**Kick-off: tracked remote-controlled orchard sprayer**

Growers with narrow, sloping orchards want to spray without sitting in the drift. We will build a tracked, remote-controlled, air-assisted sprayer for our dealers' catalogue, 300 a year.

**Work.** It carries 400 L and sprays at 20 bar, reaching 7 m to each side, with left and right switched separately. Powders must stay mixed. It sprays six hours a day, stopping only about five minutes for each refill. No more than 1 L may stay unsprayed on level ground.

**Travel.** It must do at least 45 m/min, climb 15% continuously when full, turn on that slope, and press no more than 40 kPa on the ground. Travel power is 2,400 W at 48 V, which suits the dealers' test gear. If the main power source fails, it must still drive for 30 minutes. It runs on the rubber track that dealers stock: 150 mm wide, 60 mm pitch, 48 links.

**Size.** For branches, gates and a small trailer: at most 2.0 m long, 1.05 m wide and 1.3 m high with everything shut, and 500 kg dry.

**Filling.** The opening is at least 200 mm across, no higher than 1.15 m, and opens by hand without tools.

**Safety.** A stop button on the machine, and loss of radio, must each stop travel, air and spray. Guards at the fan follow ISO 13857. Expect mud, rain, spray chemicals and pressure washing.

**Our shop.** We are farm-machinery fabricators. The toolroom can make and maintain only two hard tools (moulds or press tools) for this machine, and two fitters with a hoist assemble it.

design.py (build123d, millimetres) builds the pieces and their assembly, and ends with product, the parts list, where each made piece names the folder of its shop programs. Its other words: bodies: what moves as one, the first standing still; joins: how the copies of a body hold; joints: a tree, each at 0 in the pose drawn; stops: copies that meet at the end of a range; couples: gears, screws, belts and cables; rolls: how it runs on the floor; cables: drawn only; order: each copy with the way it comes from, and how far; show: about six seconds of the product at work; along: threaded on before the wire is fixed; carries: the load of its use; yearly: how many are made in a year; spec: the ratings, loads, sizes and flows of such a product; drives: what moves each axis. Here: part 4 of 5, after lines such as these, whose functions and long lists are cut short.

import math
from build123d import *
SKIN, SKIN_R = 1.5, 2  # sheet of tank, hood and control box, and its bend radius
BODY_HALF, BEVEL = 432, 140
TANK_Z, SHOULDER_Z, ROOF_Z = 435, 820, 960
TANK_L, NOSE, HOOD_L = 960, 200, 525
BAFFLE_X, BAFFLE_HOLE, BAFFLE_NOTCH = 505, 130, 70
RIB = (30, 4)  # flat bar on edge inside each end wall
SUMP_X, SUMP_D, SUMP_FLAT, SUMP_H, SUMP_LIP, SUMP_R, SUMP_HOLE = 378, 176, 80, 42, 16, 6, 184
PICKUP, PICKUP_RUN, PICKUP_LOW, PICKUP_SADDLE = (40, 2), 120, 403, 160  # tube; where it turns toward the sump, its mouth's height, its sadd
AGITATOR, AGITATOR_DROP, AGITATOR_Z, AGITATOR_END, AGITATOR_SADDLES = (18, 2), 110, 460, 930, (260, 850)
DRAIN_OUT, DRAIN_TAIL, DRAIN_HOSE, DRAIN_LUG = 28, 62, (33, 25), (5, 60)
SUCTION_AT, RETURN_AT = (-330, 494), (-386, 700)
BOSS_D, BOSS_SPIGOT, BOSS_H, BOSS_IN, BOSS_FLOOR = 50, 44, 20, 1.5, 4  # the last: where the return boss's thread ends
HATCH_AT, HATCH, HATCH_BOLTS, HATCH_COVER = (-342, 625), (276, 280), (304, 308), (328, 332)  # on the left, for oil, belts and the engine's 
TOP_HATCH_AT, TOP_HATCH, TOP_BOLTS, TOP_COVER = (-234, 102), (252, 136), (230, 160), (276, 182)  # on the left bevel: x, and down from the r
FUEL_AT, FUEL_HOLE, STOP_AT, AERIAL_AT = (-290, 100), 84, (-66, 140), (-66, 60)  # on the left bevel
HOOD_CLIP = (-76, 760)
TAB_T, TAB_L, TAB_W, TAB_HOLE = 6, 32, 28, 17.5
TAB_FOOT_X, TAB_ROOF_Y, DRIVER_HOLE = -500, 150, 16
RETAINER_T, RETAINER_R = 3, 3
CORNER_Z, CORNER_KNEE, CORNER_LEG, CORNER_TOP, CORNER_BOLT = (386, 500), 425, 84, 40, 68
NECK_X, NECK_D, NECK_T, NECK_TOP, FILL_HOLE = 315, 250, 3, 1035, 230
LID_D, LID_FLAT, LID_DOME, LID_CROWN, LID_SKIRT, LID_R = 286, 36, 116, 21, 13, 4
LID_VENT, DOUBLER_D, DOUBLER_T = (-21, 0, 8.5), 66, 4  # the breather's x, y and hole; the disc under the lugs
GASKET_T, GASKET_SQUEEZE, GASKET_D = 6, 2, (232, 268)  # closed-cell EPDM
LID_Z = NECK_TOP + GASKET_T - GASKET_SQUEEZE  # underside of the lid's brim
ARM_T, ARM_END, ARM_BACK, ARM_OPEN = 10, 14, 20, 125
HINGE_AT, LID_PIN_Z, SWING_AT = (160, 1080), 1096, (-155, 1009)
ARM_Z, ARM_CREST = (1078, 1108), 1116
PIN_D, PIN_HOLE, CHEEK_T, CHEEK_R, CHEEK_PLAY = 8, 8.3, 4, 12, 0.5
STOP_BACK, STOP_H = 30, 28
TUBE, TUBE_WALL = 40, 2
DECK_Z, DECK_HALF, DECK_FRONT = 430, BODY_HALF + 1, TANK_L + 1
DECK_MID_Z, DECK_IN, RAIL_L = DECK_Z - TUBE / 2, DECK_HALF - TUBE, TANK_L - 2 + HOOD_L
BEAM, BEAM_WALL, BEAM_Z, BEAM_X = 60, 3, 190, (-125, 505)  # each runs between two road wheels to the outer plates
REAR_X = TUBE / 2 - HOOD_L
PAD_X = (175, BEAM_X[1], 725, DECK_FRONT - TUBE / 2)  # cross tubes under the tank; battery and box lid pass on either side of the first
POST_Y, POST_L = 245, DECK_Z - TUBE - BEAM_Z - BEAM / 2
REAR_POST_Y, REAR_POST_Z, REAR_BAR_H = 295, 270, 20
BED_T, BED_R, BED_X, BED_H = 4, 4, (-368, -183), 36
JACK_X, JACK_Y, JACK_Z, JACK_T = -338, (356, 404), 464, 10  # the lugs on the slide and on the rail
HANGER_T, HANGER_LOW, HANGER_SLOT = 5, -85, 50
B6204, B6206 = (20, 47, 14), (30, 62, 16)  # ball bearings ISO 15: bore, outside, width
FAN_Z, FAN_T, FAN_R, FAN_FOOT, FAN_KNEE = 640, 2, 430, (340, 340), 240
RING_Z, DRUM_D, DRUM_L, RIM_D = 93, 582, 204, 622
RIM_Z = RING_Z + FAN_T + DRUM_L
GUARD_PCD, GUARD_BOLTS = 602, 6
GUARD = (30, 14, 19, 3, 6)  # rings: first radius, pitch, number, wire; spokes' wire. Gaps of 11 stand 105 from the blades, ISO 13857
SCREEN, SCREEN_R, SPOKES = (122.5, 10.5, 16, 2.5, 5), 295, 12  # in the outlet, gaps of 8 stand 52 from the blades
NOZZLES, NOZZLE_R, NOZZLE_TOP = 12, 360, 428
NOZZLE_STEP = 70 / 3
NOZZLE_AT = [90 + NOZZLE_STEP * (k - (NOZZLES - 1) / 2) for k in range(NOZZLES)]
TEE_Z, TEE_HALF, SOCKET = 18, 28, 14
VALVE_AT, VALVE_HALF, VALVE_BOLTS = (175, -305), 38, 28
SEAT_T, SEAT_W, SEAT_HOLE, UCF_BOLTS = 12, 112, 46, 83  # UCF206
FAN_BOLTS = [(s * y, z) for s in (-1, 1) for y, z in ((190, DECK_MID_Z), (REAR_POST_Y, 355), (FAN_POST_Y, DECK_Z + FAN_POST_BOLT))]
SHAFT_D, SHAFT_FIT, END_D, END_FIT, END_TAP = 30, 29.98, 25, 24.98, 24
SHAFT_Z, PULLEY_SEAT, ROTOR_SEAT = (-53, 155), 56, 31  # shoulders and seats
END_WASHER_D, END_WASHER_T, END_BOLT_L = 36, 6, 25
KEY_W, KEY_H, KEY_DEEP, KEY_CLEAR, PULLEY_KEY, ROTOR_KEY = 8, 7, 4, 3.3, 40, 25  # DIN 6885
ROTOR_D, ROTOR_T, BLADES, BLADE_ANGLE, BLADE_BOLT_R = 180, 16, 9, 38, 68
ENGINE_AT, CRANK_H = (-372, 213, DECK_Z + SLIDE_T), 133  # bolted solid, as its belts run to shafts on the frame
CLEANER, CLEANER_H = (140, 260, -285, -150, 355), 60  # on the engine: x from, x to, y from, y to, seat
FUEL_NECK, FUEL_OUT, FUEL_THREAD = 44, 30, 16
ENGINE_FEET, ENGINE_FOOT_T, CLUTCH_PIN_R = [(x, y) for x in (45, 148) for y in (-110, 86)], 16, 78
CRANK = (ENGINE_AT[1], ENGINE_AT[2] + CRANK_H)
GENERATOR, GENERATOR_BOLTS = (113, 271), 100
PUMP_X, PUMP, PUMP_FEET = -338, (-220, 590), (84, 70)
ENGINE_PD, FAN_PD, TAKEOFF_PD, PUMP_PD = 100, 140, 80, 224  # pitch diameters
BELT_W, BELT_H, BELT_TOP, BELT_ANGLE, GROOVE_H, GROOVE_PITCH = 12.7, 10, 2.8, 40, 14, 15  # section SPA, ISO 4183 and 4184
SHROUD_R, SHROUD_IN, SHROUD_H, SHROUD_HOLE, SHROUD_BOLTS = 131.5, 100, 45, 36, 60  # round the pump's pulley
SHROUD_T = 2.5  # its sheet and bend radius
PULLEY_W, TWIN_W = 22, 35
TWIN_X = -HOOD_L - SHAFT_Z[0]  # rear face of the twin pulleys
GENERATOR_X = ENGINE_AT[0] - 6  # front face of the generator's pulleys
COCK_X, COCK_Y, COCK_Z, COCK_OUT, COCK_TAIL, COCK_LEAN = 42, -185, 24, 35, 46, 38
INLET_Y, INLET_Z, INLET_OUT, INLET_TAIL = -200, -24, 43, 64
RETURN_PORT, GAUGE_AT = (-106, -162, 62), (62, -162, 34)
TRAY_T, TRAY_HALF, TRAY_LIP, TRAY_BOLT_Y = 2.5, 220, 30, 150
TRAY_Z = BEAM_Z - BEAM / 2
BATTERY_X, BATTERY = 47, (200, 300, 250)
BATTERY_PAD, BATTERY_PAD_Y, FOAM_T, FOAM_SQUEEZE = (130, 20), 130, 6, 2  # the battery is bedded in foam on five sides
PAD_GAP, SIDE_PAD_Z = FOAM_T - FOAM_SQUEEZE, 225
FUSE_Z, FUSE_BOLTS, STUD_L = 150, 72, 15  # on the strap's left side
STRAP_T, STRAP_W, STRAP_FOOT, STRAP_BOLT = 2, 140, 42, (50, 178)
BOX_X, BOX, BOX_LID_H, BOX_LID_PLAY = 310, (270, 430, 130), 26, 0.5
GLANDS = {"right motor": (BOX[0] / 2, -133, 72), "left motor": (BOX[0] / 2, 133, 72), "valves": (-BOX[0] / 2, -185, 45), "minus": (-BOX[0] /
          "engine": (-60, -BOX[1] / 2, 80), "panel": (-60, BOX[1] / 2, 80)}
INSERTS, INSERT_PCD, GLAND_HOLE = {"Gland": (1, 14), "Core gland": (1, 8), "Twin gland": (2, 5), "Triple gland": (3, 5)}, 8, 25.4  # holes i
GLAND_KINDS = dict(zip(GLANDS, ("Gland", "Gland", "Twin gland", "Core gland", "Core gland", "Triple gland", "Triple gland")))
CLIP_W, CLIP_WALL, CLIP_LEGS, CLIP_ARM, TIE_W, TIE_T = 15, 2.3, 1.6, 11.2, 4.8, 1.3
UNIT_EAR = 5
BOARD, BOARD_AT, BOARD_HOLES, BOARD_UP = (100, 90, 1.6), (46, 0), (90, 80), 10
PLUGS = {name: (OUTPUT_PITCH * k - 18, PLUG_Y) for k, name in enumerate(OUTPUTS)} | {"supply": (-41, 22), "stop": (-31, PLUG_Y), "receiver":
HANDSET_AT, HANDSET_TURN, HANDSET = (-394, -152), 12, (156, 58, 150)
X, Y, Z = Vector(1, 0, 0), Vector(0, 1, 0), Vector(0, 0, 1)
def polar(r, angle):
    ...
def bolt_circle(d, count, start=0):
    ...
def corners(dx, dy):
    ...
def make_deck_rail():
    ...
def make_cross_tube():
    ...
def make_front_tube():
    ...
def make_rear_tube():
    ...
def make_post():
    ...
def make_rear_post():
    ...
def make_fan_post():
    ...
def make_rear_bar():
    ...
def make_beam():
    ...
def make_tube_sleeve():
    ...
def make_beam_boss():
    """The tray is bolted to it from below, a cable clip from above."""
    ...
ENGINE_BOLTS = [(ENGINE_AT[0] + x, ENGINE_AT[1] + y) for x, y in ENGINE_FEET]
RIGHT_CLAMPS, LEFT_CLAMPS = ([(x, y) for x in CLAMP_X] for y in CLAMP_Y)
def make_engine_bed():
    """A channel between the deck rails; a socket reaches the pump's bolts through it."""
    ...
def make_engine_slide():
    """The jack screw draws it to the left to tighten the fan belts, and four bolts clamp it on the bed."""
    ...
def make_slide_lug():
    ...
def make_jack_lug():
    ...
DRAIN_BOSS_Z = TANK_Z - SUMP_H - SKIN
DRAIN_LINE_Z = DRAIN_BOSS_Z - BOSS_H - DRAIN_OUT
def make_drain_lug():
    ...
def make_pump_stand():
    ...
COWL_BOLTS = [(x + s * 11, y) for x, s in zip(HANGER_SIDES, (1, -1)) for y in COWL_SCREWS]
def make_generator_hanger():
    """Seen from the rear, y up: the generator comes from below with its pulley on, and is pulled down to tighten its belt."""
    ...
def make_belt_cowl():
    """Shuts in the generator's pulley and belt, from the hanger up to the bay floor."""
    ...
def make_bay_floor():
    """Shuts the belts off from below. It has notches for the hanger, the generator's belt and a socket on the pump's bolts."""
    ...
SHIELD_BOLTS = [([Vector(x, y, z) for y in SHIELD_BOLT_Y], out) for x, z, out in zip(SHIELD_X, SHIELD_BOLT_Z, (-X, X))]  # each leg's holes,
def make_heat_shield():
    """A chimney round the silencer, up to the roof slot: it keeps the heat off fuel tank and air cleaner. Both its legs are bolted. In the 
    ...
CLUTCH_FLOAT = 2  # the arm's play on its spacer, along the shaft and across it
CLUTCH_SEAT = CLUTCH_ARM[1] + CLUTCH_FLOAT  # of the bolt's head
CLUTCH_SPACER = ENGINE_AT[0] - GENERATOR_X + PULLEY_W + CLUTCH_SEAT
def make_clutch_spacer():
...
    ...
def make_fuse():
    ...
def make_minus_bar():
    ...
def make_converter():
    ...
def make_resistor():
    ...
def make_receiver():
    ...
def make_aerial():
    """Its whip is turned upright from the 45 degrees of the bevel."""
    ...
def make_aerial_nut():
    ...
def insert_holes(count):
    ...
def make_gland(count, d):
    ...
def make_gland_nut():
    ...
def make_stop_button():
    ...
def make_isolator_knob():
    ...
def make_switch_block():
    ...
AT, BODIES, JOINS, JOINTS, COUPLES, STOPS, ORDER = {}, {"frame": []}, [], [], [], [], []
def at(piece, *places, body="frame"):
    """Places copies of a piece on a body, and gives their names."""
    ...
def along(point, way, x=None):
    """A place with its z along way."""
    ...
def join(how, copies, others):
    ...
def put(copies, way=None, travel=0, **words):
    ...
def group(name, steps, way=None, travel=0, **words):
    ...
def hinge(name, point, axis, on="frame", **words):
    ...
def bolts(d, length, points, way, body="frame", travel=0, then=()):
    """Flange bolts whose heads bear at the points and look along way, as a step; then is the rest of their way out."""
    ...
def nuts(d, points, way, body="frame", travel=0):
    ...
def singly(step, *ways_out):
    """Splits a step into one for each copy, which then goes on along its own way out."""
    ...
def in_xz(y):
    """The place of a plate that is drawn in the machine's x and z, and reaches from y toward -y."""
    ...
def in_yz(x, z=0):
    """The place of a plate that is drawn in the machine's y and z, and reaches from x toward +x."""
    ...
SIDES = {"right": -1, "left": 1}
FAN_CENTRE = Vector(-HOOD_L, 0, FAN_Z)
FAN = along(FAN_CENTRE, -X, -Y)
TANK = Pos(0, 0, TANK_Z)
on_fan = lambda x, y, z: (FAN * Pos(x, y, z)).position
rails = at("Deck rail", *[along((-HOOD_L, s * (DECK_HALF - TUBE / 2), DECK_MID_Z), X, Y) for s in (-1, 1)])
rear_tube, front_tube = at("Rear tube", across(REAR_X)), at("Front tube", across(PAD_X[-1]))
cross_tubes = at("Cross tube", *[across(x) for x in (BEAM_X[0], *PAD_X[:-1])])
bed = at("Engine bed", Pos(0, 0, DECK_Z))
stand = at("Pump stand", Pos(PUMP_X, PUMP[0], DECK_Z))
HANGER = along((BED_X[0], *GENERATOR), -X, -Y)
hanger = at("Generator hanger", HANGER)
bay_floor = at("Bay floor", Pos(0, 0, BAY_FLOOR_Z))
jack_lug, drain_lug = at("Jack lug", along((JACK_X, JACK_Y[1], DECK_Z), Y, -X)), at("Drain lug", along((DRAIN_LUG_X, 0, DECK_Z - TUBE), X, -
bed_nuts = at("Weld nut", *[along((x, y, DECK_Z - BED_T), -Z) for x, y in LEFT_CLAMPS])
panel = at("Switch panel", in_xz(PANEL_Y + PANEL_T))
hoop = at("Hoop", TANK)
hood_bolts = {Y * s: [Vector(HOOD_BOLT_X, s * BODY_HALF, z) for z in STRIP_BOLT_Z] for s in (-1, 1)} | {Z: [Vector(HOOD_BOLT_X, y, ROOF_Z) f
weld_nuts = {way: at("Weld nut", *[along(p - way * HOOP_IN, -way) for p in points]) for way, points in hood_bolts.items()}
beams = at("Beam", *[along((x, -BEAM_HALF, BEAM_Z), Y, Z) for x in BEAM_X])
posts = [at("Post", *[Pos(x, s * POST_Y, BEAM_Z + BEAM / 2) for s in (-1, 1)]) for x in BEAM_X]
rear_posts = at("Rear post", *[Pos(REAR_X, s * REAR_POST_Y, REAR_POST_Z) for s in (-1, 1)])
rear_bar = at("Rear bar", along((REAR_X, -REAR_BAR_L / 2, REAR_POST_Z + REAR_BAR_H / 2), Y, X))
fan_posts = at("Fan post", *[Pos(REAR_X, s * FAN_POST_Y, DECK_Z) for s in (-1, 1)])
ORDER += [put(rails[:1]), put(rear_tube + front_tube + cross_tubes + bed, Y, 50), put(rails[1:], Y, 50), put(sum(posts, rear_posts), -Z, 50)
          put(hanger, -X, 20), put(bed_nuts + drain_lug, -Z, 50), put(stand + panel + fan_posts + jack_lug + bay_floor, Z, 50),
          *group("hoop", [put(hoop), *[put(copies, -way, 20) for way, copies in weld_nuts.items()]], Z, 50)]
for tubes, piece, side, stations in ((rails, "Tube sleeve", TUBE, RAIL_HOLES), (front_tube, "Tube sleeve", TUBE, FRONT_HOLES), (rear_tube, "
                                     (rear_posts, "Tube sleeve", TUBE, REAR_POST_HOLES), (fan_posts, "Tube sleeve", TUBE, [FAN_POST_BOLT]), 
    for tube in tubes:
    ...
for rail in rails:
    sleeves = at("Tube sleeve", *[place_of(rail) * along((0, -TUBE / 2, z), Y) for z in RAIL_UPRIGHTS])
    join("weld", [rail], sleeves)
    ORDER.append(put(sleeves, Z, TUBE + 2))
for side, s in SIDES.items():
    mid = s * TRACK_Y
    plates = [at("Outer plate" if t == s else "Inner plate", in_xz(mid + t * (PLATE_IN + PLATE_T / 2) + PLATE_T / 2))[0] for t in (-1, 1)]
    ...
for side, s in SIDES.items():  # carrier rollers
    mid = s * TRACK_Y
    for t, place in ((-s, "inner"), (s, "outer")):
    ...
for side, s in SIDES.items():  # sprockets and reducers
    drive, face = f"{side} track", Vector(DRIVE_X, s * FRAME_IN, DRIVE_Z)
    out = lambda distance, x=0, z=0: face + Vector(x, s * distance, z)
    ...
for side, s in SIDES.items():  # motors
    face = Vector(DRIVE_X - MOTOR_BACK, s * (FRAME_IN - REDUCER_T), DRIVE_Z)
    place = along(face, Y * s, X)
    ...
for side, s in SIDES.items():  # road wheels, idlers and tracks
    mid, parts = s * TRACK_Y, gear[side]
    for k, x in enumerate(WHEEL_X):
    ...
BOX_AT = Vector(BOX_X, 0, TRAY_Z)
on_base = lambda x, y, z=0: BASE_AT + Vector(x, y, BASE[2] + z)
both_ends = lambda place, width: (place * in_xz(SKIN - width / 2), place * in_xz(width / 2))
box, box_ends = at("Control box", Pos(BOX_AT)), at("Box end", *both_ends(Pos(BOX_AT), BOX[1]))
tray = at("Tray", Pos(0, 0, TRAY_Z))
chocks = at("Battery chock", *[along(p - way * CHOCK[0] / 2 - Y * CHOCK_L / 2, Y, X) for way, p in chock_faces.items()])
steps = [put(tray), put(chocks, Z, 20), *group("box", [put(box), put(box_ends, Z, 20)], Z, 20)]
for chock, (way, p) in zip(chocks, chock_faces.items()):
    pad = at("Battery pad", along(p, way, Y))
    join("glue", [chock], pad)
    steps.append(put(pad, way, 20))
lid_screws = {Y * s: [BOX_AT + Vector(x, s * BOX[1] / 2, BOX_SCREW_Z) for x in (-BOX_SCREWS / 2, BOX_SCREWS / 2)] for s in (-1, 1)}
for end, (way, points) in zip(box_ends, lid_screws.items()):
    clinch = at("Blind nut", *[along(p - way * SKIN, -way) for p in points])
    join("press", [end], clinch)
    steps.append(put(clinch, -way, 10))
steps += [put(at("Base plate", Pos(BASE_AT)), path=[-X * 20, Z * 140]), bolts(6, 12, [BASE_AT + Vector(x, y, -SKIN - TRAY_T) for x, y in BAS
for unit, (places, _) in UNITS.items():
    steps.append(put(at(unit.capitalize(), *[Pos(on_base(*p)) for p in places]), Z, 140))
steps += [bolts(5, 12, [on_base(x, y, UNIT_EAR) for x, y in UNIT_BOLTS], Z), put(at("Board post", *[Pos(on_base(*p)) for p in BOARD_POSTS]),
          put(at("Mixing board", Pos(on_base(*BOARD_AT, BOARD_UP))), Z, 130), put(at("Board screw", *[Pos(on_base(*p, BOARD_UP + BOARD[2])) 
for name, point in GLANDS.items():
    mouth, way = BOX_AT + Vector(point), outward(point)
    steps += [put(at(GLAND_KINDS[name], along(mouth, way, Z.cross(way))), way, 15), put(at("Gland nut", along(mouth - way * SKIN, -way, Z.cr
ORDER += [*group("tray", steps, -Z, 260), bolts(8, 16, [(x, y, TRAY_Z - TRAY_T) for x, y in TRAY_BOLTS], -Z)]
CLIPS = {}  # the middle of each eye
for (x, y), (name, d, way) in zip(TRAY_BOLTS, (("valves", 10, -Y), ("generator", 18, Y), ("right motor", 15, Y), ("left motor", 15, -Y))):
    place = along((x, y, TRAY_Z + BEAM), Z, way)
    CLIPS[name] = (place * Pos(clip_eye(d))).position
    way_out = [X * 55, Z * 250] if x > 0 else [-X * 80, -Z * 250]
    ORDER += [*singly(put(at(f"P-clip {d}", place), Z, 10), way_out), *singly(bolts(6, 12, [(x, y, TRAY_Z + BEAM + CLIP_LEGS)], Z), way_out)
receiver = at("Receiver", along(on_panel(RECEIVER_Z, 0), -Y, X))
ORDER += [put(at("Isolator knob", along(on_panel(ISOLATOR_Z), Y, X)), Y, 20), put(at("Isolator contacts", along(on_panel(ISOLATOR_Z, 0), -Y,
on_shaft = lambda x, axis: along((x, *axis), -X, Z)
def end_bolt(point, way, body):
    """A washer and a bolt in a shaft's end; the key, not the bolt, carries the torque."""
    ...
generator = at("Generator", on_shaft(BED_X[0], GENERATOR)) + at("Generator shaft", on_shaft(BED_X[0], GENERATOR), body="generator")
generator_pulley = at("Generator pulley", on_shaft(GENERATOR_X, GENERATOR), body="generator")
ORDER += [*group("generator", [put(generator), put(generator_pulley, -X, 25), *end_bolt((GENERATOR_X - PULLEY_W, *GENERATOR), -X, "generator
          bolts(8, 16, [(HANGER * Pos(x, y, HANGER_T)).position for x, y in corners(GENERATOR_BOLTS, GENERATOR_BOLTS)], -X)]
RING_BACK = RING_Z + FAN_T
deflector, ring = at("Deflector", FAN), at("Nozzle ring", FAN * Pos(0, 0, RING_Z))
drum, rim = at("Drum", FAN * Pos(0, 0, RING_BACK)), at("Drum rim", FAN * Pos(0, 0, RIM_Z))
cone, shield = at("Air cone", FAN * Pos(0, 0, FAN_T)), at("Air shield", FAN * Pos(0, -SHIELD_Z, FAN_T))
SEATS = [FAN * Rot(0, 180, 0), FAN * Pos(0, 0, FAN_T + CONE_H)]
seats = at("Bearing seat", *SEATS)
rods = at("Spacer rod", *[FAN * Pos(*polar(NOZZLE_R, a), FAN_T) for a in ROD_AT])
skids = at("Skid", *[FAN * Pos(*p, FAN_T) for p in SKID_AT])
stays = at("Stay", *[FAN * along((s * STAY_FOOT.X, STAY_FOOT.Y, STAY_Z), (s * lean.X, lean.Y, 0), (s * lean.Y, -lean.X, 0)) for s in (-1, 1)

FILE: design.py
screen = at("Outlet screen", FAN * Pos(0, 0, RING_Z) * Rot(180, 0, 180 / SPOKES))
fan_nuts = at("Fan nut", *[FAN * Pos(y, z - FAN_Z, FAN_T) for y, z in FAN_BOLTS])
join("weld", deflector, cone + seats[:1] + shield + rods + skids + fan_nuts)
join("weld", ring, shield + rods + skids + drum + screen)
join("weld", drum, rim + stays)
join("weld", cone, seats[1:])
for skid, stay in zip(skids, stays):
    join("weld", [skid], [stay])
steps = [put(deflector), put(cone + rods + shield + fan_nuts, -X, 20), put(seats[:1], X, 20), put(seats[1:], -X, 20), *group("ring", [put(ring), put(screen, X, 20)], -X, 40),
         put(drum, -X, 20), put(rim, -X, 20), put(skids, -Z, 20), put(stays[:1], Y, 40), put(stays[1:], -Y, 40)]
valves = at("Spray valve", *[FAN * Pos(s * VALVE_AT[0], VALVE_AT[1], RING_BACK) for s in (-1, 1)])
steps += [put(valves, -X, 20), bolts(5, 10, [on_fan(x, y, RING_Z) for x, y in VALVE_HOLES], X, travel=RING_Z + 12)]
radial = [FAN * Rot(0, 0, a) * Pos(NOZZLE_R, 0, 0) for a in NOZZLE_AT]
tees = at("Nozzle tee", *[p * Pos(0, 0, RING_BACK) for p in radial])
outlets = [p * Pos(0, 0, RING_Z) * Rot(180, 0, 0) for p in radial]
nozzles = at("Nozzle", *outlets)
caps = at("Nozzle cap", *[p * along((NOZZLE_TIP - 14, 0, NOZZLE_OUT), X) for p in outlets])
plugs = at("Tee plug", *[FAN * Pos(0, 0, RING_BACK + TEE_Z) * along(*tee_mouth(NOZZLE_AT[k], s)) for k, s in ((NOZZLES // 2 - 1, 1), (NOZZLES // 2, -1))])
steps += singly(put(tees, -X, 20), *[Vector(0, *polar(130, 180 - a)) for a in NOZZLE_AT])
for a, nozzle, cap in zip(NOZZLE_AT, nozzles, caps):
    steps.append(put([nozzle, cap], path=[X * 13, Vector(0, *polar(130, 180 - a))]))
for plug, tee, s in zip(plugs, tees[NOZZLES // 2 - 1:], (1, -1)):
    join("crimp", [tee], [plug])
    steps.append(put([plug], Vector(0, *polar(s, 90 - (90 - s * NOZZLE_STEP / 2))), 15))
HOSE_PLANE = FAN * Pos(0, 0, RING_BACK + TEE_Z)
gaps = [k for k in range(NOZZLES - 1) if k != NOZZLES // 2 - 1]  # the two banks don't meet at the top
links, feeds = at("Link hose", *[HOSE_PLANE * Rot(0, 0, NOZZLE_AT[k]) for k in gaps]), at("Feed hose", HOSE_PLANE * Rot(0, 180, 0), HOSE_PLANE)
for k, link in zip(gaps, links):
    join("crimp", [link], tees[k:k + 2])
for feed, *ends in zip(feeds, valves, (tees[-1], tees[0])):
    join("crimp", [feed], ends)
steps.append(put(links + feeds, in_place="threaded"))
shaft = at("Fan shaft", along(FAN_CENTRE, -X, Z), body="fan")
keys = [at(f"Key 8x7x{length}", along(on_fan(0, END_D / 2 - KEY_DEEP, z), Z, X), body="fan") for z, length in SHAFT_KEYS]
for seat, way in zip(SEATS, (X, -X)):
    place = seat * Pos(0, 0, SEAT_T)
    unit = at("Bearing housing", place) + at("Bearing insert", place) + at("Bearing collar", place, body="fan")  # its two grub screws lock the shaft
    steps += [put(unit, way, 30), bolts(10, 25, [(seat * Pos(x, y, SEAT_T + UCF_G)).position for x, y in corners(UCF_BOLTS, UCF_BOLTS)], way)]
steps += [put(shaft, -X, 300), put(keys[0], Z, 10), put(keys[1], path=[Z * 10, -X * 200])]
ROTOR = along(on_fan(0, 0, SHAFT_Z[1] + ROTOR_T), -X, Z)
halves = at("Rotor half", ROTOR, ROTOR * Rot(180, 0, 0), body="fan")
spokes = [ROTOR * Rot(0, 0, 360 / BLADES * k) for k in range(BLADES)]
pins = [(p * Pos(BLADE_BOLT_R, 0, 0)).position for p in spokes]
rotor = [put(halves[:1]), put(at("Blade", *[p * Rot(BLADE_ANGLE, 0, 0) for p in spokes], body="fan"), -X, 20), put(halves[1:], -X, 20),
         bolts(6, 40, [p + X * ROTOR_T for p in pins], X, "fan"), nuts(6, [p - X * ROTOR_T for p in pins], -X, "fan")]
rim_bolts = bolt_circle(GUARD_PCD, GUARD_BOLTS)
steps += [*group("rotor", rotor, -X, 200), *end_bolt(ROTOR.position - X * ROTOR_T, -X, "fan"), put(at("Guard", FAN * Pos(0, 0, RIM_Z + FAN_T)), -X, 20),
          bolts(5, 16, [on_fan(x, y, RIM_Z + FAN_T + GUARD[-1]) for x, y in rim_bolts], -X), *singly(nuts(5, [on_fan(x, y, RIM_Z) for x, y in rim_bolts], X, travel=13), *[Vector(0, -x, y) * 0.5 for x, y in rim_bolts])]
fan_pulley = at("Fan pulley", along((TWIN_X + TWIN_W, 0, FAN_Z), -X, Z), body="fan")
takeoff = at("Take-off pulley", along((TWIN_X + TWIN_W + PULLEY_W, 0, FAN_Z), -X, Z), body="fan")
steps += [put(fan_pulley, X, 60), put(takeoff, X, 30), *end_bolt((TWIN_X + TWIN_W + PULLEY_W, 0, FAN_Z), X, "fan")]
ORDER += [*group("fan", steps, -X, 200),
          *singly(bolts(10, 55, [(TUBE - HOOD_L, y, z) for y, z in FAN_BOLTS], X), *[way for s in (-1, 1) for way in (Z * 640, Y * s * 200, Z * 200)])]
hinge("fan", FAN_CENTRE, -X)

# ---------------------------------------------------------------- engine and pump
slide, slide_lug = at("Engine slide", Pos(0, 0, DECK_Z)), at("Slide lug", along((JACK_X, JACK_Y[0], ENGINE_AT[2]), Y, -X))
join("weld", slide, slide_lug)
engine = [at(name, Pos(ENGINE_AT))[0] for name in ("Engine", "Engine covers", "Silencer", "Fuel tank")] + at("Crankshaft", on_shaft(ENGINE_AT[0], CRANK), body="engine")
crank_pulley = at("Generator pulley", on_shaft(GENERATOR_X, CRANK), body="engine")
CLUTCH = on_shaft(GENERATOR_X - PULLEY_W, CRANK)
CLUTCH_DRAG = Rot(0, 0, math.degrees(math.asin(CLUTCH_FLOAT / 2 / CLUTCH_PIN_R)))  # its bearing drags the coil round, until the slot's flank lies on the spacer
clutch = at("Clutch pulley", CLUTCH, body="engine") + at("Clutch coil", CLUTCH * CLUTCH_DRAG)
clutch_spacer = at("Clutch spacer", CLUTCH * Pos(CLUTCH_PIN_R, 0, CLUTCH_SEAT - CLUTCH_SPACER))
steps = [put(slide), put(slide_lug, Z, 20), put(engine, Z, 60), bolts(10, 25, [(x, y, ENGINE_AT[2] + ENGINE_FOOT_T) for x, y in ENGINE_BOLTS], Z),
         put(at("Heat shield", Pos(ENGINE_AT)), Z, 210), *[bolts(6, 12, [p + ENGINE_AT for p in points], out) for points, out in SHIELD_BOLTS],
         put(crank_pulley, -X, 100), put(clutch, -X, 80), put(clutch_spacer, -X, CLUTCH_SPACER + 1), bolts(8, 50, [(CLUTCH * Pos(CLUTCH_PIN_R, 0, CLUTCH_SEAT)).position], -X), *end_bolt((TWIN_X, *CRANK), -X, "engine")]
ORDER += [*group("engine", steps, Z, 560), bolts(10, 80, [(JACK_X, JACK_Y[1] + JACK_T, JACK_Z)], Y), nuts(10, [(JACK_X, JACK_Y[0], JACK_Z)], -Y, travel=24),  # the jack screw and its lock nut
          bolts(10, 25, [(x, y, ENGINE_AT[2]) for x, y in LEFT_CLAMPS], Z), bolts(10, 16, [(x, y, DECK_Z - BED_T) for x, y in RIGHT_CLAMPS], -Z)]
ON_PUMP = Pos(PUMP_AT)
pump = at("Pump", ON_PUMP) + at("Pump head", ON_PUMP) + at("Pump crank", on_shaft(PUMP_X - PUMP_CASE, PUMP), body="pump")
fittings = at("Air chamber", ON_PUMP * Pos(CHAMBER_AT) * Pos(0, 0, 8)) + at("Regulator knob", ON_PUMP * Pos(REGULATOR_AT) * Pos(0, 0, 42))
gauge = at("Gauge", ON_PUMP * Pos(GAUGE_AT)) + at("Gauge dial", ON_PUMP * Pos(GAUGE_AT))
join("crimp", gauge[:1], gauge[1:])  # its bezel is rolled shut
pump_pulley = at("Pump pulley", on_shaft(TWIN_X + TWIN_W + PULLEY_W, PUMP), body="pump")
SHROUD = ON_PUMP * along((-PUMP_CASE, 0, 0), -X, -Y)
steps = [put(pump), put(at("Belt shroud", SHROUD), -X, 50), bolts(6, 12, [(SHROUD * Pos(0, s * SHROUD_BOLTS / 2, SHROUD_T)).position for s in (-1, 1)], -X),
         put(pump_pulley, -X, 50), *end_bolt((TWIN_X + TWIN_W, *PUMP), -X, "pump"), put(fittings, Z, 15), put(gauge, Z, 15)]
ORDER += [*group("pump", steps, Z, 300), bolts(8, 16, [PUMP_AT + Vector(x, y, PUMP_SOLE - BED_T) for x, y in corners(*PUMP_FEET)], -Z)]
for name, axis in (("engine", CRANK), ("generator", GENERATOR), ("pump", PUMP)):
    hinge(name, (TWIN_X, *axis), -X)
BELTS = {"Fan belt": (ENGINE_PD, CRANK, FAN_PD, (0, FAN_Z)), "Pump belt": (TAKEOFF_PD, (0, FAN_Z), PUMP_PD, PUMP), "Generator belt": (ENGINE_PD, CRANK, ENGINE_PD, GENERATOR)}


def belt(name, *planes):
    _, first, _, second = BELTS[name]
    return at(name, *[along((x, *first), X, Vector(0, *second) - Vector(0, *first)) for x in planes])


def belt_shape(name):
    first_d, first, second_d, second = BELTS[name]
    return make_belt(first_d, second_d, math.dist(first, second))


fan_belts = belt("Fan belt", *[TWIN_X + (TWIN_W + s * GROOVE_PITCH) / 2 for s in (-1, 1)])
pump_belt, generator_belt = belt("Pump belt", TWIN_X + TWIN_W + PULLEY_W / 2), belt("Generator belt", GENERATOR_X - PULLEY_W / 2)
COUPLES += [{"follows": "fan", "drive": "engine", "between": [fan_pulley[0], clutch[0]], "belt": fan_belts[0]},
            {"follows": "pump", "drive": "fan", "between": pump_pulley + takeoff, "belt": pump_belt[0]},
            {"follows": "generator", "drive": "engine", "between": generator_pulley + crank_pulley, "belt": generator_belt[0]}]
ORDER.append(put(generator_belt + pump_belt + fan_belts, in_place="wound"))  # they are endless, and go over the pulleys with each machine slid in
ORDER += [put(at("Belt cowl", HANGER * Pos(0, 0, HANGER_T)), path=[-X * 20, -Z * 340]), bolts(6, 10, [(HANGER * Pos(x, y, HANGER_T + SKIN)).position for x, y in COWL_BOLTS], -X)]

# ---------------------------------------------------------------- battery and the lid of the control box: both pass between the cross tubes, under the tank's place
BATTERY_AT = Vector(BATTERY_X, 0, TRAY_Z)
FUSE_AT = BATTERY_AT + Vector(0, STRAP_HALF + STRAP_T, FUSE_Z)
strap, battery_pads = at("Battery strap", Pos(BATTERY_AT)), at("Battery pad", *[Pos(BATTERY_AT + Vector(0, s * BATTERY_PAD_Y, STRAP_H - FOAM_T)) for s in (-1, 1)])
side_pads = at("Battery pad", *[along(BATTERY_AT + Vector(0, s * STRAP_HALF, SIDE_PAD_Z), -Y * s, X) for s in (-1, 1)])
fuse_ears = [FUSE_AT + X * s * FUSE_BOLTS / 2 for s in (-1, 1)]
studs = at("Clinch stud", *[along(p - Y * STRAP_T, Y) for p in fuse_ears])
join("press", strap, studs)
join("glue", strap, battery_pads + side_pads)
strap_steps = [put(strap), put(studs, -Y, 20), put(battery_pads, -Z, 20), put(side_pads[:1], Y, 20), put(side_pads[1:], -Y, 20),
               put(at("Fuse", along(FUSE_AT, Y, X)), Y, 20), nuts(5, [p + Y * UNIT_EAR for p in fuse_ears], Y)]
LIFT_OUT = [Z * 290, X * 120, Z * 550]
ORDER += [put(at("Battery", Pos(BATTERY_AT)), path=LIFT_OUT), *group("strap", strap_steps, path=LIFT_OUT),
          bolts(8, 16, [BATTERY_AT + Vector(x, y, STRAP_T) for x, y in STRAP_BOLTS], Z, then=LIFT_OUT), nuts(8, [BATTERY_AT + Vector(x, y, -TRAY_T) for x, y in STRAP_BOLTS], -Z)]
BOX_TOP = along(BOX_AT + Z * BOX_LID_Z, -Z, X)
box_lid, lid_ends, box_seal = at("Box lid", BOX_TOP), at("Lid end", *both_ends(BOX_TOP, BOX_LID[1])), at("Box seal", Pos(BOX_AT + Z * (BOX_LID_Z - SKIN - FOAM_T)))
join("weld", box_lid, lid_ends)
join("glue", box_lid, box_seal)
ORDER += group("box lid", [put(box_lid), put(lid_ends, -Z, 20), put(box_seal, -Z, 30)], path=[Z * 30, X * 28, Z * 650])
ORDER += [bolts(5, 10, [p + way * (SKIN + BOX_LID_PLAY) for p in points], way, travel=260) for way, points in lid_screws.items()]

# ---------------------------------------------------------------- tank, TIG welded, and its filler
floor, shell, front = at("Tank floor", TANK), at("Tank shell", TANK), at("Tank front", TANK)
rear, baffle = at("Tank rear", in_yz(0, TANK_Z)), at("Tank baffle", in_yz(BAFFLE_X, TANK_Z))
DRAIN, SUCTION, RETURN = along((SUMP_X, 0, DRAIN_BOSS_Z), -Z, X), along((0, *SUCTION_AT), -X, Z), along((0, *RETURN_AT), -X)
drain_boss, suction_boss, return_boss = at("Tank boss", DRAIN), at("Tank boss", SUCTION), at("Return boss", RETURN)
sump, drain_elbow = at("Sump", along((SUMP_X, 0, TANK_Z), -Z)), at("Drain elbow", DRAIN * Pos(0, 0, BOSS_H))
pickup, agitator, agitator_cap = at("Pickup", Location()), at("Agitator", Location()), at("Agitator cap", along(AGITATOR_PATH[-1], X))
on_floor = lambda p, way: along((p.X, p.Y, TANK_Z + SKIN), way, Z.cross(way))
pickup_saddle = at("Pickup saddle", on_floor(PICKUP_PATH[-1] - PICKUP_WAY * PICKUP_SADDLE, PICKUP_WAY))
agitator_saddles = at("Agitator saddle", *[on_floor(Vector(x, RETURN_AT[0]), X) for x in AGITATOR_SADDLES])
front_rib, rear_rib = (at(name, Pos(x, 0, TANK_Z + SKIN)) for name, x in (("Front rib", TANK_L - SKIN - RIB[0] / 2), ("Rear rib", SKIN + RIB[0] / 2)))
neck, lid, gasket = at("Neck", Pos(NECK_X, 0, ROOF_Z)), at("Lid", Pos(NECK_X, 0, LID_Z), body="lid"), at("Lid gasket", Pos(NECK_X, 0, LID_Z - GASKET_T), body="lid")
either_side = lambda gap: (in_yz(NECK_X - gap - CHEEK_T), in_yz(NECK_X + gap))
hinge_cheeks, clevis_cheeks, lid_lugs = at("Hinge cheek", *either_side(ARM_GAP)), at("Clevis cheek", *either_side(EYE_GAP)), at("Lid lug", *either_side(ARM_GAP), body="lid")
CROWN = Vector(NECK_X, 0, LID_Z + LID_CROWN)
doubler, vent = at("Lid doubler", Pos(CROWN - Z * DOUBLER_T), body="lid"), CROWN + Vector(*LID_VENT[:2])
breather = [put(at("Breather", Pos(vent + Z * SKIN), body="lid"), Z, BREATHER_L + 1), put(at("Breather nut", along(vent - Z * DOUBLER_T, -Z), body="lid"), -Z, 30)]
arm_stop = at("Arm stop", in_xz(HINGE_AT[0] + STOP_BACK + CHEEK_T) * Pos(NECK_X, STOP_TOP, 0))
arm, fork = at("Lid arm", in_yz(NECK_X - ARM_T / 2), body="lid"), at("Arm fork", Pos(NECK_X, FORK_BACK, ARM_Z[0]) * Rot(0, 0, 180), body="lid")
swing_bolt, knob = at("Swing bolt", Pos(NECK_X, *SWING_AT), body="swing bolt"), at("Star knob", Pos(NECK_X, SWING_AT[0], ARM_Z[1]), body="knob")
rivet = lambda name, gap, point, body="frame": put(at(name, along((NECK_X + gap + CHEEK_T, *point), X), body=body), X, 30)
join("weld", floor, shell + front + rear + baffle + sump + rear_rib + pickup_saddle + agitator_saddles)
join("weld", sump, drain_boss)
join("weld", front, front_rib)
join("weld", pickup, suction_boss + pickup_saddle)
join("weld", agitator, return_boss + agitator_saddles + agitator_cap)
join("weld", shell, front + rear + baffle + neck)
join("weld", rear, suction_boss + return_boss + rear_rib)
join("weld", neck + arm_stop, hinge_cheeks)
join("weld", neck, clevis_cheeks)
join("weld", lid, lid_lugs + doubler)
join("weld", arm, fork)
join("glue", lid, gasket)
basket = at("Basket", Pos(NECK_X, 0, ROOF_Z))
join("rests", basket, shell)
steps = [put(floor), put(sump, -Z, 20), put(drain_boss, -Z, 10), put(rear + pickup_saddle + agitator_saddles, Z, 20), put(suction_boss + return_boss, -X, 10), put(rear_rib, X, 20),
         put(pickup + agitator, Z, 100), put(agitator_cap, X, 10), put(baffle, Z, 80), put(shell, Z, 540),
         *group("front wall", [put(front), put(front_rib, -X, 20)], X, 220), put(neck, Z, 20),
         put(hinge_cheeks, Y, 20), put(arm_stop, Y, 20), put(clevis_cheeks, -Y, 20), put(drain_elbow, -Z, 20), put(basket, Z, 240),
         *group("lid", [put(lid), put(lid_lugs, Z, 20), put(doubler, -Z, 40), *breather, put(gasket, -Z, 20), *group("arm", [put(arm), put(fork, -Y, 20)], Z, 60), rivet("Short rivet", ARM_GAP, (0, LID_PIN_Z), "lid")], Z, 80),
         rivet("Short rivet", ARM_GAP, HINGE_AT), put(swing_bolt, -Y, 40), rivet("Long rivet", EYE_GAP, SWING_AT), put(knob, Z, 25)]
cock, bowl = at("Suction cock", SUCTION * Pos(0, 0, BOSS_H)), at("Suction filter", Pos(-BOSS_H - COCK_L, *SUCTION_AT))
tail = at("Return tail", RETURN * Pos(0, 0, BOSS_H))
pads = at("Tank pad", *[Pos(x, 0, DECK_Z) for x in PAD_X])
for pad, tube in zip(pads, cross_tubes[1:] + front_tube):
    join("glue", [pad], [tube])
join("rests", floor, pads)

BALL = along((DRAIN_LUG_X + DRAIN_LUG[0] + BALL_L / 2, 0, DRAIN_LINE_Z), -Y, X)
drain_valve = at("Drain valve", BALL) + at("Drain lever", BALL * Rot(0, 0, -90), body="drain")
drain_tail = at("Drain tail", along((DRAIN_LUG_X, 0, DRAIN_LINE_Z), -X))
hinge("drain", BALL.position, -Y, range=[0, 90], holds_by=drain_valve)
ORDER += [put(drain_valve, X, 20), put(drain_tail, -X, 25), put(at("Drain spout", along(BALL.position + X * BALL_L / 2, X, -Z)), X, 20)]
ORDER += [put(pads, Z, 10), *group("tank", steps, path=[Z * 36, X * 24, Z * 600]), put(cock + tail, path=[-X * 60, Z * 600]), put(bowl, path=[-X * 20, Z * 600])]
KNOB_TURNS, KNOB_OFF, SWING_OUT = 3, 7, 97.4
JOINTS.append({"name": "knob", "type": "screw", "on": "swing bolt", "moves": "knob", "at": (NECK_X, *SWING_AT), "axis": Z, "pitch": 1.75, "range": [0, 360 * KNOB_OFF], "comes_out": True})
hinge("swing bolt", (NECK_X, *SWING_AT), X, range=[0, SWING_OUT], after={"knob": 360 * KNOB_TURNS}, holds_by=knob + fork)
hinge("lid", (NECK_X, *HINGE_AT), -X, range=[0, ARM_OPEN], after={"knob": 360 * KNOB_TURNS, "swing bolt": SWING_OUT}, holds_by=knob + fork)
STOPS += [{"joint": "lid", "at": ARM_OPEN, "between": arm + arm_stop}, {"joint": "swing bolt", "at": SWING_OUT, "between": knob + shell}]

# ---------------------------------------------------------------- retainers, hood and the fittings in its window
for s in (-1, 1):
    corner = Vector(DECK_FRONT + RETAINER_T, s * (DECK_HALF + RETAINER_T), 0)
    ORDER.append(put(at("Corner retainer", Pos(corner) * Rot(0, 0, 45 + 45 * s)), X + Y * s, 20))
    for way, back in ((Y * s, -X), (X, -Y * s)):
        head = corner + back * CORNER_BOLT + Z * DECK_MID_Z
        ORDER += [bolts(10, 55, [head], way), *singly(nuts(10, [head - way * (RETAINER_T + TUBE)], -way, travel=13), -Z * 60)]
hood = at("Hood", TANK)
tab_feet = [Vector(TAB_FOOT_X, s * (BODY_HALF - SKIN - TAB_HOLE), DECK_Z) for s in (-1, 1)]
tabs = at("Hood tab", *[FAN * along((x, y + TAB_HOLE, -TAB_T), Z, -Y) for x, y in HOOD_TABS], *[along(p + Y * s * TAB_HOLE, Z, -Y * s) for p, s in zip(tab_feet, (-1, 1))])
join("weld", hood, tabs)
HATCH_MIDDLE, BEVEL_OUT = Vector(HATCH_AT[0], BODY_HALF, HATCH_AT[1]), LEFT_BEVEL.z_dir
on_bevel = lambda x, y, z=0: LEFT_BEVEL.from_local_coords((x, y, z))
hatch_bolts, top_bolts = [HATCH_MIDDLE + Vector(x, 0, z) for x, z in corners(*HATCH_BOLTS)], [on_bevel(TOP_HATCH_AT[0] + x, TOP_HATCH_AT[1] + y) for x, y in corners(*TOP_BOLTS)]
steps = [put(hood), put(tabs, -X, 50)]
for points, way in ((hatch_bolts, Y), (top_bolts, BEVEL_OUT)):
    clinch = at("Clinch nut", *[along(p - way * SKIN, -way) for p in points])
    join("press", hood, clinch)
    steps.append(put(clinch, -way, 10))
for outer, inner, place in (("Stop button", "Stop contacts", STOP_AT), ("Aerial", "Aerial nut", AERIAL_AT)):
    steps += [put(at(outer, along(on_bevel(*place), BEVEL_OUT, X)), BEVEL_OUT, 20), put(at(inner, along(on_bevel(*place, -SKIN), -BEVEL_OUT, X)), -BEVEL_OUT, 20)]
STUD = along((HOOD_CLIP[0], BODY_HALF, HOOD_CLIP[1]), -Y, X)
stud, CLIPS["hood"] = at("Clinch stud", STUD), (STUD * Pos(clip_eye(10) + Z * SKIN)).position
join("press", hood, stud)
steps += [put(stud, Y, 20), put(at("P-clip 10", STUD * Pos(0, 0, SKIN)), -Y, 20), nuts(5, [STUD.position - Y * (SKIN + CLIP_LEGS)], -Y, travel=20)]
ORDER += [*group("hood", steps, Z, 560), put(at("Side strip", in_xz(-BODY_HALF)), -Y, 10), put(at("Side strip", in_xz(BODY_HALF + RETAINER_T)), Y, 10),
          *[bolts(10, 20, [p + way * RETAINER_T * (way != Z) for p in points], way) for way, points in hood_bolts.items()],
          bolts(6, 10, [on_fan(x, y, FAN_T) for x, y in HOOD_TABS], -X, travel=RIM_Z + 20), bolts(6, 50, [p - Z * TUBE for p in tab_feet], -Z),
          put(at("Air cleaner", Pos(ENGINE_AT)), path=[Z * (CLEANER_H + 11), Y * 520]), put(at("Cleaner nut", Pos(Vector(ENGINE_AT) + CLEANER_STUD + Z * CLEANER_H)), path=[Z * 20, Y * 450]),
          put(at("Hatch cover", along(HATCH_MIDDLE, Y, X)), Y, 10), bolts(6, 10, [p + Y * SKIN for p in hatch_bolts], Y),
          put(at("Top cover", along(on_bevel(*TOP_HATCH_AT), BEVEL_OUT, X)), BEVEL_OUT, 40), bolts(6, 10, [p + BEVEL_OUT * SKIN for p in top_bolts], BEVEL_OUT)]
fuel_collar, fuel_cap = (at(name, along(on_bevel(*FUEL_AT, z), BEVEL_OUT, X)) for name, z in (("Fuel collar", SKIN), ("Fuel cap", FUEL_OUT - FUEL_THREAD)))
join("press", fuel_collar, engine[3:4])
ORDER += [put(fuel_collar, BEVEL_OUT, 40), put(fuel_cap, BEVEL_OUT, 20)]
inlet, elbows = at("Suction elbow", ON_PUMP * along((0, INLET_Y, INLET_Z), -Y, X)), []
for s, turn in ((-1, -COCK_LEAN), (1, 0)):
    port = ON_PUMP * along((s * COCK_X, COCK_Y, COCK_Z), -Y, X)
    elbows += at("Cock elbow", port * Pos(0, 0, COCK_OUT) * Rot(0, 0, turn))
    ORDER.append(put(at("Cock", port) + at("Cock lever", port) + elbows[-1:], -Y, 60))
hoses = {name: at(name, Location()) for name in ("Right hose", "Left hose", "Suction hose", "Return hose", "Drain hose")}
for copy, ends in zip(hoses.values(), ([elbows[0], valves[1]], [elbows[1], valves[0]], inlet + bowl, pump[1:2] + tail, drain_elbow + drain_tail)):
    join("crimp", copy, ends)
HANDSET_PLACE = Pos(*HANDSET_AT, ROOF_Z) * Rot(0, 0, HANDSET_TURN)
handset = at("Handset", HANDSET_PLACE) + at("Handset handle", HANDSET_PLACE)
join("rests", handset[:1], hood)
ORDER += [put(inlet, -Y, 40), put(sum(hoses.values(), []), in_place="threaded"), put(handset, Z, 20)]


# ---------------------------------------------------------------- cables and their ties
BUNDLES = {"Engine tie": 11, "Power tie": 18, "Valve tie": 10}


def tie(piece, tube, middle, run, side, height=TUBE):
    """Ties a bundle to one side of a tube, and gives the bundle's middle."""
    copy = at(piece, along(middle, run, side.cross(run)))
    join("tie", copy, [tube])
    ORDER.append(put(copy, in_place="tied"))
    return Vector(middle) + side * (height + BUNDLES[piece]) / 2


RIGHT_RISER, LEFT_RISER = (tie(piece, post, (BEAM_X[0], s * POST_Y, 340), Z, X) for piece, post, s in zip(("Engine tie", "Power tie"), posts[0], (-1, 1)))
ACROSS = [tie("Engine tie", cross_tubes[0], (BEAM_X[0], y, DECK_MID_Z), Y, Z) for y in (-170, -100)]
UNDER_BAR = tie("Valve tie", rear_bar[0], (REAR_X, -50, REAR_POST_Z + REAR_BAR_H / 2), Y, -Z, REAR_BAR_H)


def tangents(points):
    ways = [(Vector(b) - Vector(a)).normalized() for a, b in zip(points, points[1:])]
    return [(a + b).normalized() for a, b in zip(ways[:1] + ways, ways + ways[-1:])]


def cable(d, finish, *points):
    return {"d": d, "finish": f"{finish} rubber", "through": [["frame", Vector(p), way] for p, way in zip(points, tangents(points))]}


def strand(shift, *points):
    """One cable of a bundle, which runs beside its middle line without twisting."""
    r, shifted = shift.length, []
    for p, way in zip(points, tangents(points)):
        shift = (shift - way * shift.dot(way)).normalized() * r
        shifted.append(Vector(p) + shift)
    return shifted


def line(middle, way, shift, *steps):
    """Points that keep a cable straight through a gland, clip or tie."""
    return [Vector(middle) + Vector(shift) + way * step for step in steps]


def gland(name, hole=0):
    way, (aside, up) = outward(GLANDS[name]), insert_holes(INSERTS[GLAND_KINDS[name]][0])[hole]
    return line(BOX_AT + Vector(GLANDS[name]), way, Z.cross(way) * aside + Z * up, -24, -10, 24, 34)


def clip(name, dy=0, dz=0):
    return line(CLIPS[name], X * math.copysign(1, CLIPS[name].X), (0, dy, dz), -16, 0, 16)


def riser(middle, dx, dy):
    return line(middle, Z, (dx, dy, 0), -30, 0, 60)


def to_engine(hole):
    """Out of the box, up the right post and along the cross tube."""
    aside, up = polar(2.9, 120 * hole)
    across = [q for p in ACROSS for q in line(p, Y, (0, 0, 0), -10, 10)]
    return [*gland("engine", hole), *strand(X * aside + Z * up, (241, -268, 240), (218, -276, 240), (130, -264, 246), (-40, -245, 252), (-90, -245, 272), *riser(RIGHT_RISER, 0, 0), (-98, -241, 428), (-110, -224, 442), (-123, -200, 438), *across)]


def plug(name, rise, dx=0):
    """Two points that lead up from a plug of the board."""
    x, y = PLUGS[name]
    return [on_base(BOARD_AT[0] + x + dx, BOARD_AT[1] + y, BOARD_UP + BOARD[2] + z) for z in (2, rise)]


def inside(*points):
    return [on_base(*p) for p in points]


def to_generator(dy, dz):
    return [*clip("generator", dy, dz), (-186, 152 + dy, 250 + dz), (-228, 140 + dy, 262 + dz)]


def to_bevel(dx):
    """Up beside the window, with slack to lift the hood, and through its clip."""
    return [(-36 + 2 * dx, 402, 630), (-38 + 2 * dx, 412, 690), *line(CLIPS["hood"], Z, (dx, 0, 0), -12, 0, 10)]


CORE, HALF = 8, 4.1  # a single core of 16 mm2, and half the distance between two of them
CABLES = [
    # battery, main fuse, isolator, contactor; battery to the minus bar
    cable(CORE, "red", (-39, 172, 332), (-30, 200, 334), (-4, 212, 332), (20, 204, 330), FUSE_AT + Vector(-18, 30, 18)),
    cable(CORE, "red", FUSE_AT + Vector(18, 30, 14), (58, 212, 318), (20, 236, 292), (-56, 241, 274), (-86, 241, 284), *riser(LEFT_RISER, 0, -HALF), (-93, 250, 444), (-92, 290, 462), (-92, 332, 460), (-92, 362, 468), (-92, 374, 492)),
    cable(CORE, "red", *inside((-77, 62, 72), (-88, 80, 94), (-100, 124, 96), (-112, 164, 84)), *gland("plus"), (112, 196, 248), (60, 236, 252), (-50, 250, 264), (-85, 250, 280), *riser(LEFT_RISER, 0, HALF),
          (-93, 260, 436), (-82, 296, 452), (-72, 334, 458), (-70, 362, 468), (-70, 374, 492)),
    cable(CORE, "black", *inside((-74, -2, 30), (-90, 10, 52), (-108, 70, 50), (-112, 156, 38)), *gland("minus"), (100, 190, 210), (20, 206, 240), (-24, 208, 280), (-37, 194, 308), (-39, 172, 316)),
    # starter-generator: from its own fuse, back to the battery, and the start signal
    cable(CORE, "red", FUSE_AT + Vector(18, 30, -14), (60, 208, 288), (24, 220, 258), (-40, 196, 236), *to_generator(HALF, 0)),
    cable(CORE, "black", (-39, 172, 288), (-40, 188, 272), (-52, 184, 248), (-80, 170, 234), *to_generator(-HALF, 0)),
    cable(5, "grey", *plug("start", 40), *inside((56, 66, 92), (-20, 118, 96), (-74, 160, 74)), *gland("panel", 2), (243, 269, 235), (218, 277, 234), (140, 260, 226), (20, 218, 216), (-60, 180, 221), *to_generator(0, -6.4)),
    # controllers and motors
    cable(CORE, "red", *inside((-53, 62, 72), (-42, 80, 88), (-26, 112, 78), (-20, 130, 48))),
    cable(CORE, "red", *inside((-53, 62, 72), (-40, 36, 92), (-24, -90, 86), (-20, -130, 48))),
    cable(CORE, "black", *inside((-42, 4, 30), (-32, 24, 56), (-28, 80, 66), (-42, 122, 70), (-50, 140, 48))),
    cable(CORE, "black", *inside((-42, -8, 30), (-34, -30, 62), (-40, -100, 76), (-50, -140, 48))),
    *[cable(14, "orange", *inside((10, s * 133, 48), (50, s * 133, 62)), *gland(f"{side} motor")[:-1], *clip(f"{side} motor"), (560, s * 146, 230), (594, s * 164, 230)) for side, s in SIDES.items()],
    # converter, precharge resistor and board
    cable(4, "red", *inside((-77, 58, 66), (-76, 20, 74), (-76, -25, 58), (-76, -40, 32))),
    cable(4, "black", *inside((-62, -10, 30), (-62, -25, 46), (-62, -40, 32))),
    cable(5, "black", *inside((-50, -58, 32), (-30, -44, 46), (-6, 4, 50)), *plug("supply", 24)[::-1]),
    cable(3, "red", *inside((-42, -70, 20), (-22, -56, 16), (-14, 0, 14), (-8, 60, 16), (8, 74, 26), (20, 78, 16))),
    cable(3, "red", *inside((-49, 62, 66), (-20, 64, 78), (30, 72, 60), (56, 78, 16))),
    cable(4, "grey", *plug("sense", 20), *inside((26, -20, 46), (22, 30, 58), (32, 68, 40), (38, 78, 16))),
    cable(4, "black", *plug("contactor", 22), *inside((28, 50, 46), (-10, 56, 46), (-42, 62, 40))),
    *[cable(5, "grey", *plug("tracks", 22, s * 5), *inside((80 + s * 6, s * 44 - 24, 58), (70, s * 92, 70), (52, s * 117, 48))) for side, s in SIDES.items()],
    # stop button, receiver and aerial
    cable(5, "grey", *plug("stop", 44), *inside((6, 62, 100), (-44, 125, 108), (-78, 168, 84)), *gland("panel", 1), (243, 269, 245), (218, 277, 248), (100, 266, 256), (-50, 260, 272), (-80, 250, 288), *riser(LEFT_RISER, 6.4, 0),
          (-82, 252, 432), (-52, 300, 462), (-40, 362, 530), (-32, 392, 590), *to_bevel(2.2), (-58, 410, 798), on_bevel(STOP_AT[0] + 4, STOP_AT[1] + 18, -30)),
    cable(5, "grey", *plug("receiver", 40), *inside((4, 0, 98), (-54, 112, 108), (-86, 168, 80)), *gland("panel", 0), (238, 265, 240), (216, 272, 240), (100, 258, 246), (-56, 248, 252), (-92, 246, 272), *riser(LEFT_RISER, -6.2, 0),
          (-101, 250, 444), (-110, 310, 470), (-120, 372, 510), (-118, 388, 545), (-104, 390, 555)),
    cable(3, "black", (-70, 390, 568), (-58, 394, 592), *to_bevel(-2.2), (-66, 404, 788), (-46, 362, 796), (-36, 328, 832), (-44, 312, 868), on_bevel(*AERIAL_AT, -30), on_bevel(*AERIAL_AT, -12)),
    # engine bay: clutch, ignition relay, throttle actuator
    cable(5, "black", *plug("clutch", 40), *inside((24, 0, 84), (-20, -116, 100), (-78, -164, 72)), *to_engine(2), (-138, -70, 435), (-175, -56, 436), (-260, -56, 435), (-335, -54, 436), (-392, -20, 450), (-414, 60, 490), (-416, 130, 532), (-415, 164, 548)),
    cable(5, "black", *plug("ignition", 40), *inside((46, 0, 86), (-28, -120, 110), (-82, -166, 84)), *to_engine(1), (-112, -40, 446), (-88, 10, 520), (-84, 32, 606), (-105, 38, 640)),
    cable(5, "black", *plug("engine", 34), *inside((40, -70, 84), (-10, -126, 104), (-72, -168, 80)), *to_engine(0), (-125, -66, 446), (-118, -40, 468), (-94, -2, 522), (-90, 8, 640), (-100, 18, 698), (-122, 22, 715)),
    # spray valves
    *[cable(5, "black", *plug(f"{side} valve", 30), *inside((62 + s * 4, 4, 64), (56 + s * 4, -60, 50), (36, -98 - s * 3, 30), (-20, -104 - s * 3, 26), (-90, -108 - s * 3, 26), (-110 + s * 3, -160 - s * 3, 36 + s * 4)), *gland("valves", s > 0),
            *strand(Y * s * 2.5, (40, -188, 203), (-60, -170, 223), *clip("valves"), (-300, -142, 238), (-465, -112, 256), *line(UNDER_BAR, Y, (0, 0, 0), -20, 0, 20)),
            (-540, 8 + s * 8, 258), (-610, s * 30, 254), (-672, s * 80, 284), (-690, s * 145, 345), (TEE_X - 14, s * VALVE_AT[0], 368)) for side, s in SIDES.items()],
]


def copies(name, piece):
    return [place * piece for place in AT[name]]


if __name__ == "__main__":
    assembly = Compound(children=[
        *copies("Deck rail", make_deck_rail()),  # Deck rail
        *copies("Rear tube", make_rear_tube()),  # Rear tube
        *copies("Front tube", make_front_tube()),  # Front tube
        *copies("Cross tube", make_cross_tube()),  # Cross tube
        *copies("Engine bed", make_engine_bed()),  # Engine bed
        *copies("Pump stand", make_pump_stand()),  # Pump stand

        *copies("Generator hanger", make_generator_hanger()),  # Generator hanger
        *copies("Bay floor", make_bay_floor()),  # Bay floor
        *copies("Jack lug", make_jack_lug()),  # Jack lug
        *copies("Drain lug", make_drain_lug()),  # Drain lug
        *copies("Switch panel", make_switch_panel()),  # Switch panel
        *copies("Hoop", make_hoop()),  # Hoop
        *copies("Weld nut", make_weld_nut(10)),  # Weld nut
        *copies("Beam", make_beam()),  # Beam
        *copies("Post", make_post()),  # Post
        *copies("Rear post", make_rear_post()),  # Rear post
        *copies("Rear bar", make_rear_bar()),  # Rear bar
        *copies("Fan post", make_fan_post()),  # Fan post
        *copies("Tube sleeve", make_tube_sleeve()),  # Tube sleeve
        *copies("Beam boss", make_beam_boss()),  # Beam boss
        *copies("Outer plate", make_outer_plate()),  # Outer plate
        *copies("Inner plate", make_inner_plate()),  # Inner plate
        *copies("Top plate", make_top_plate()),  # Top plate
        *copies("Tension lug", make_tension_lug()),  # Tension lug
        *copies("Plate nut", make_weld_nut(8)),  # Plate nut
        *copies("Roller ear", make_roller_ear()),  # Roller ear
        *copies("Carrier roller", make_carrier_roller()),  # Carrier roller
        *copies("Wheel bearing inner ring", make_inner_ring(B6204)),  # Wheel bearing inner ring
        *copies("Wheel bearing outer ring", make_outer_ring(B6204)),  # Wheel bearing outer ring
        *copies("Roller pin", make_roller_pin()),  # Roller pin
        *copies("Outer spacer", make_outer_spacer()),  # Outer spacer
        *copies("Sprocket hub", make_sprocket_hub()),  # Sprocket hub
        *copies("Sprocket", make_sprocket()),  # Sprocket
        *copies("Reducer", make_reducer()),  # Reducer
        *copies("Reducer output", make_reducer_output()),  # Reducer output
        *copies("Reducer input", make_reducer_input()),  # Reducer input
        *copies("Hub flange", make_hub_flange()),  # Hub flange
        *copies("Hub bearing inner ring", make_inner_ring(B6206)),  # Hub bearing inner ring
        *copies("Hub bearing outer ring", make_outer_ring(B6206)),  # Hub bearing outer ring
        *copies("Reducer screw", make_reducer_screw()),  # Reducer screw
        *copies("Motor", make_motor()),  # Motor
        *copies("Motor rotor", make_motor_rotor()),  # Motor rotor
        *copies("Motor brake", make_motor_brake()),  # Motor brake
        *copies("Wheel dish", make_wheel_dish()),  # Wheel dish
        *copies("Wheel hub", make_wheel_hub()),  # Wheel hub
        *copies("Inner spacer", make_inner_spacer()),  # Inner spacer
        *copies("Spacer collar", make_spacer_collar()),  # Spacer collar
        *copies("Hub seal", make_hub_seal()),  # Hub seal
        *copies("Wheel axle", make_wheel_axle()),  # Wheel axle
        *copies("Axle washer", make_axle_washer()),  # Axle washer
        *copies("Axle nut", make_axle_nut()),  # Axle nut
        *copies("Idler disc", make_idler_disc()),  # Idler disc
        *copies("Tension block", make_tension_block()),  # Tension block
        *copies("Tension screw", make_tension_screw()),  # Tension screw
        *copies("Tension nut", make_tension_nut()),  # Tension nut
        *copies("Idler axle", make_idler_axle()),  # Idler axle
        *copies("Track", make_track()),  # Track
        *copies("Control box", make_control_box()),  # Control box
        *copies("Box end", make_box_end()),  # Box end
        *copies("Tray", make_tray()),  # Tray
        *copies("Battery chock", make_battery_chock()),  # Battery chock
        *copies("Battery pad", make_battery_pad()),  # Battery pad
        *copies("Blind nut", make_blind_nut()),  # Blind nut
        *copies("Base plate", make_base_plate()),  # Base plate
        *copies("Controller", make_controller()),  # Controller
        *copies("Contactor", make_contactor()),  # Contactor
        *copies("Minus bar", make_minus_bar()),  # Minus bar
        *copies("Converter", make_converter()),  # Converter
        *copies("Resistor", make_resistor()),  # Resistor
        *copies("Board post", make_board_post()),  # Board post
        *copies("Mixing board", make_mixing_board()),  # Mixing board
        *copies("Board screw", make_board_screw()),  # Board screw
        *copies("Gland", make_gland(*INSERTS["Gland"])),  # Gland
        *copies("Core gland", make_gland(*INSERTS["Core gland"])),  # Core gland
        *copies("Twin gland", make_gland(*INSERTS["Twin gland"])),  # Twin gland
        *copies("Triple gland", make_gland(*INSERTS["Triple gland"])),  # Triple gland
        *copies("Gland nut", make_gland_nut()),  # Gland nut
        *copies("Battery strap", make_battery_strap()),  # Battery strap
        *copies("Clinch stud", make_clinch_stud()),  # Clinch stud
        *copies("Fuse", make_fuse()),  # Fuse
        *copies("Battery", make_battery()),  # Battery
        *copies("P-clip 10", make_p_clip(10)),  # P-clip 10
        *copies("P-clip 18", make_p_clip(18)),  # P-clip 18
        *copies("P-clip 15", make_p_clip(15)),  # P-clip 15
        *copies("Receiver", make_receiver()),  # Receiver
        *copies("Aerial", make_aerial()),  # Aerial
        *copies("Aerial nut", make_aerial_nut()),  # Aerial nut
        *copies("Stop button", make_stop_button()),  # Stop button
        *copies("Isolator knob", make_isolator_knob()),  # Isolator knob
        *copies("Stop contacts", make_switch_block()),  # Stop contacts
        *copies("Isolator contacts", make_switch_block()),  # Isolator contacts
        *copies("Deflector", make_deflector()),  # Deflector
        *copies("Nozzle ring", make_nozzle_ring()),  # Nozzle ring
        *copies("Outlet screen", make_outlet_screen()),  # Outlet screen
        *copies("Fan nut", make_weld_nut(10)),  # Fan nut
        *copies("Drum", make_drum()),  # Drum
        *copies("Drum rim", make_drum_rim()),  # Drum rim
        *copies("Air cone", make_air_cone()),  # Air cone
        *copies("Air shield", make_air_shield()),  # Air shield
        *copies("Bearing seat", make_bearing_seat()),  # Bearing seat
        *copies("Spacer rod", make_spacer_rod()),  # Spacer rod
        *copies("Skid", make_skid()),  # Skid
        *copies("Stay", make_stay()),  # Stay
        *copies("Spray valve", make_spray_valve()),  # Spray valve
        *copies("Nozzle tee", make_nozzle_tee()),  # Nozzle tee
        *copies("Nozzle", make_nozzle()),  # Nozzle
        *copies("Nozzle cap", make_nozzle_cap()),  # Nozzle cap
        *copies("Tee plug", make_tee_plug()),  # Tee plug
        *copies("Link hose", make_link_hose()),  # Link hose
        *copies("Feed hose", make_feed_hose()),  # Feed hose
        *copies("Fan shaft", make_fan_shaft()),  # Fan shaft
        *copies("Key 8x7x40", make_key(PULLEY_KEY)),  # Key 8x7x40
        *copies("Key 8x7x25", make_key(ROTOR_KEY)),  # Key 8x7x25
        *copies("Bearing housing", make_ucf_housing()),  # Bearing housing
        *copies("Bearing insert", make_ucf_outer_ring()),  # Bearing insert
        *copies("Bearing collar", make_ucf_inner_ring()),  # Bearing collar
        *copies("Rotor half", make_rotor_half()),  # Rotor half
        *copies("Blade", make_blade()),  # Blade
        *copies("End washer", make_end_washer()),  # End washer
        *copies("End bolt", make_flange_bolt(10, END_BOLT_L)),  # End bolt
        *copies("Guard", make_guard()),  # Guard
        *copies("Fan pulley", make_pulley(FAN_PD, TWIN_W, 2)),  # Fan pulley
        *copies("Take-off pulley", make_pulley(TAKEOFF_PD, PULLEY_W, 1)),  # Take-off pulley
        *copies("Generator", make_generator()),  # Generator
        *copies("Generator shaft", make_generator_shaft()),  # Generator shaft
        *copies("Generator pulley", make_pulley(ENGINE_PD, PULLEY_W, 1)),  # Generator pulley
        *copies("Belt cowl", make_belt_cowl()),  # Belt cowl
        *copies("Engine slide", make_engine_slide()),  # Engine slide
        *copies("Slide lug", make_slide_lug()),  # Slide lug
        *copies("Engine", make_engine()),  # Engine
        *copies("Engine covers", make_engine_covers()),  # Engine covers
        *copies("Silencer", make_silencer()),  # Silencer
        *copies("Fuel tank", make_fuel_tank()),  # Fuel tank
        *copies("Fuel collar", make_fuel_collar()),  # Fuel collar
        *copies("Fuel cap", make_fuel_cap()),  # Fuel cap
        *copies("Air cleaner", make_air_cleaner()),  # Air cleaner
        *copies("Cleaner nut", make_knurled_nut()),  # Cleaner nut
        *copies("Heat shield", make_heat_shield()),  # Heat shield
        *copies("Crankshaft", make_crankshaft()),  # Crankshaft
        *copies("Clutch pulley", make_clutch_pulley()),  # Clutch pulley
        *copies("Clutch coil", make_clutch_coil()),  # Clutch coil
        *copies("Clutch spacer", make_clutch_spacer()),  # Clutch spacer
        *copies("Pump", make_pump()),  # Pump
        *copies("Pump head", make_pump_head()),  # Pump head
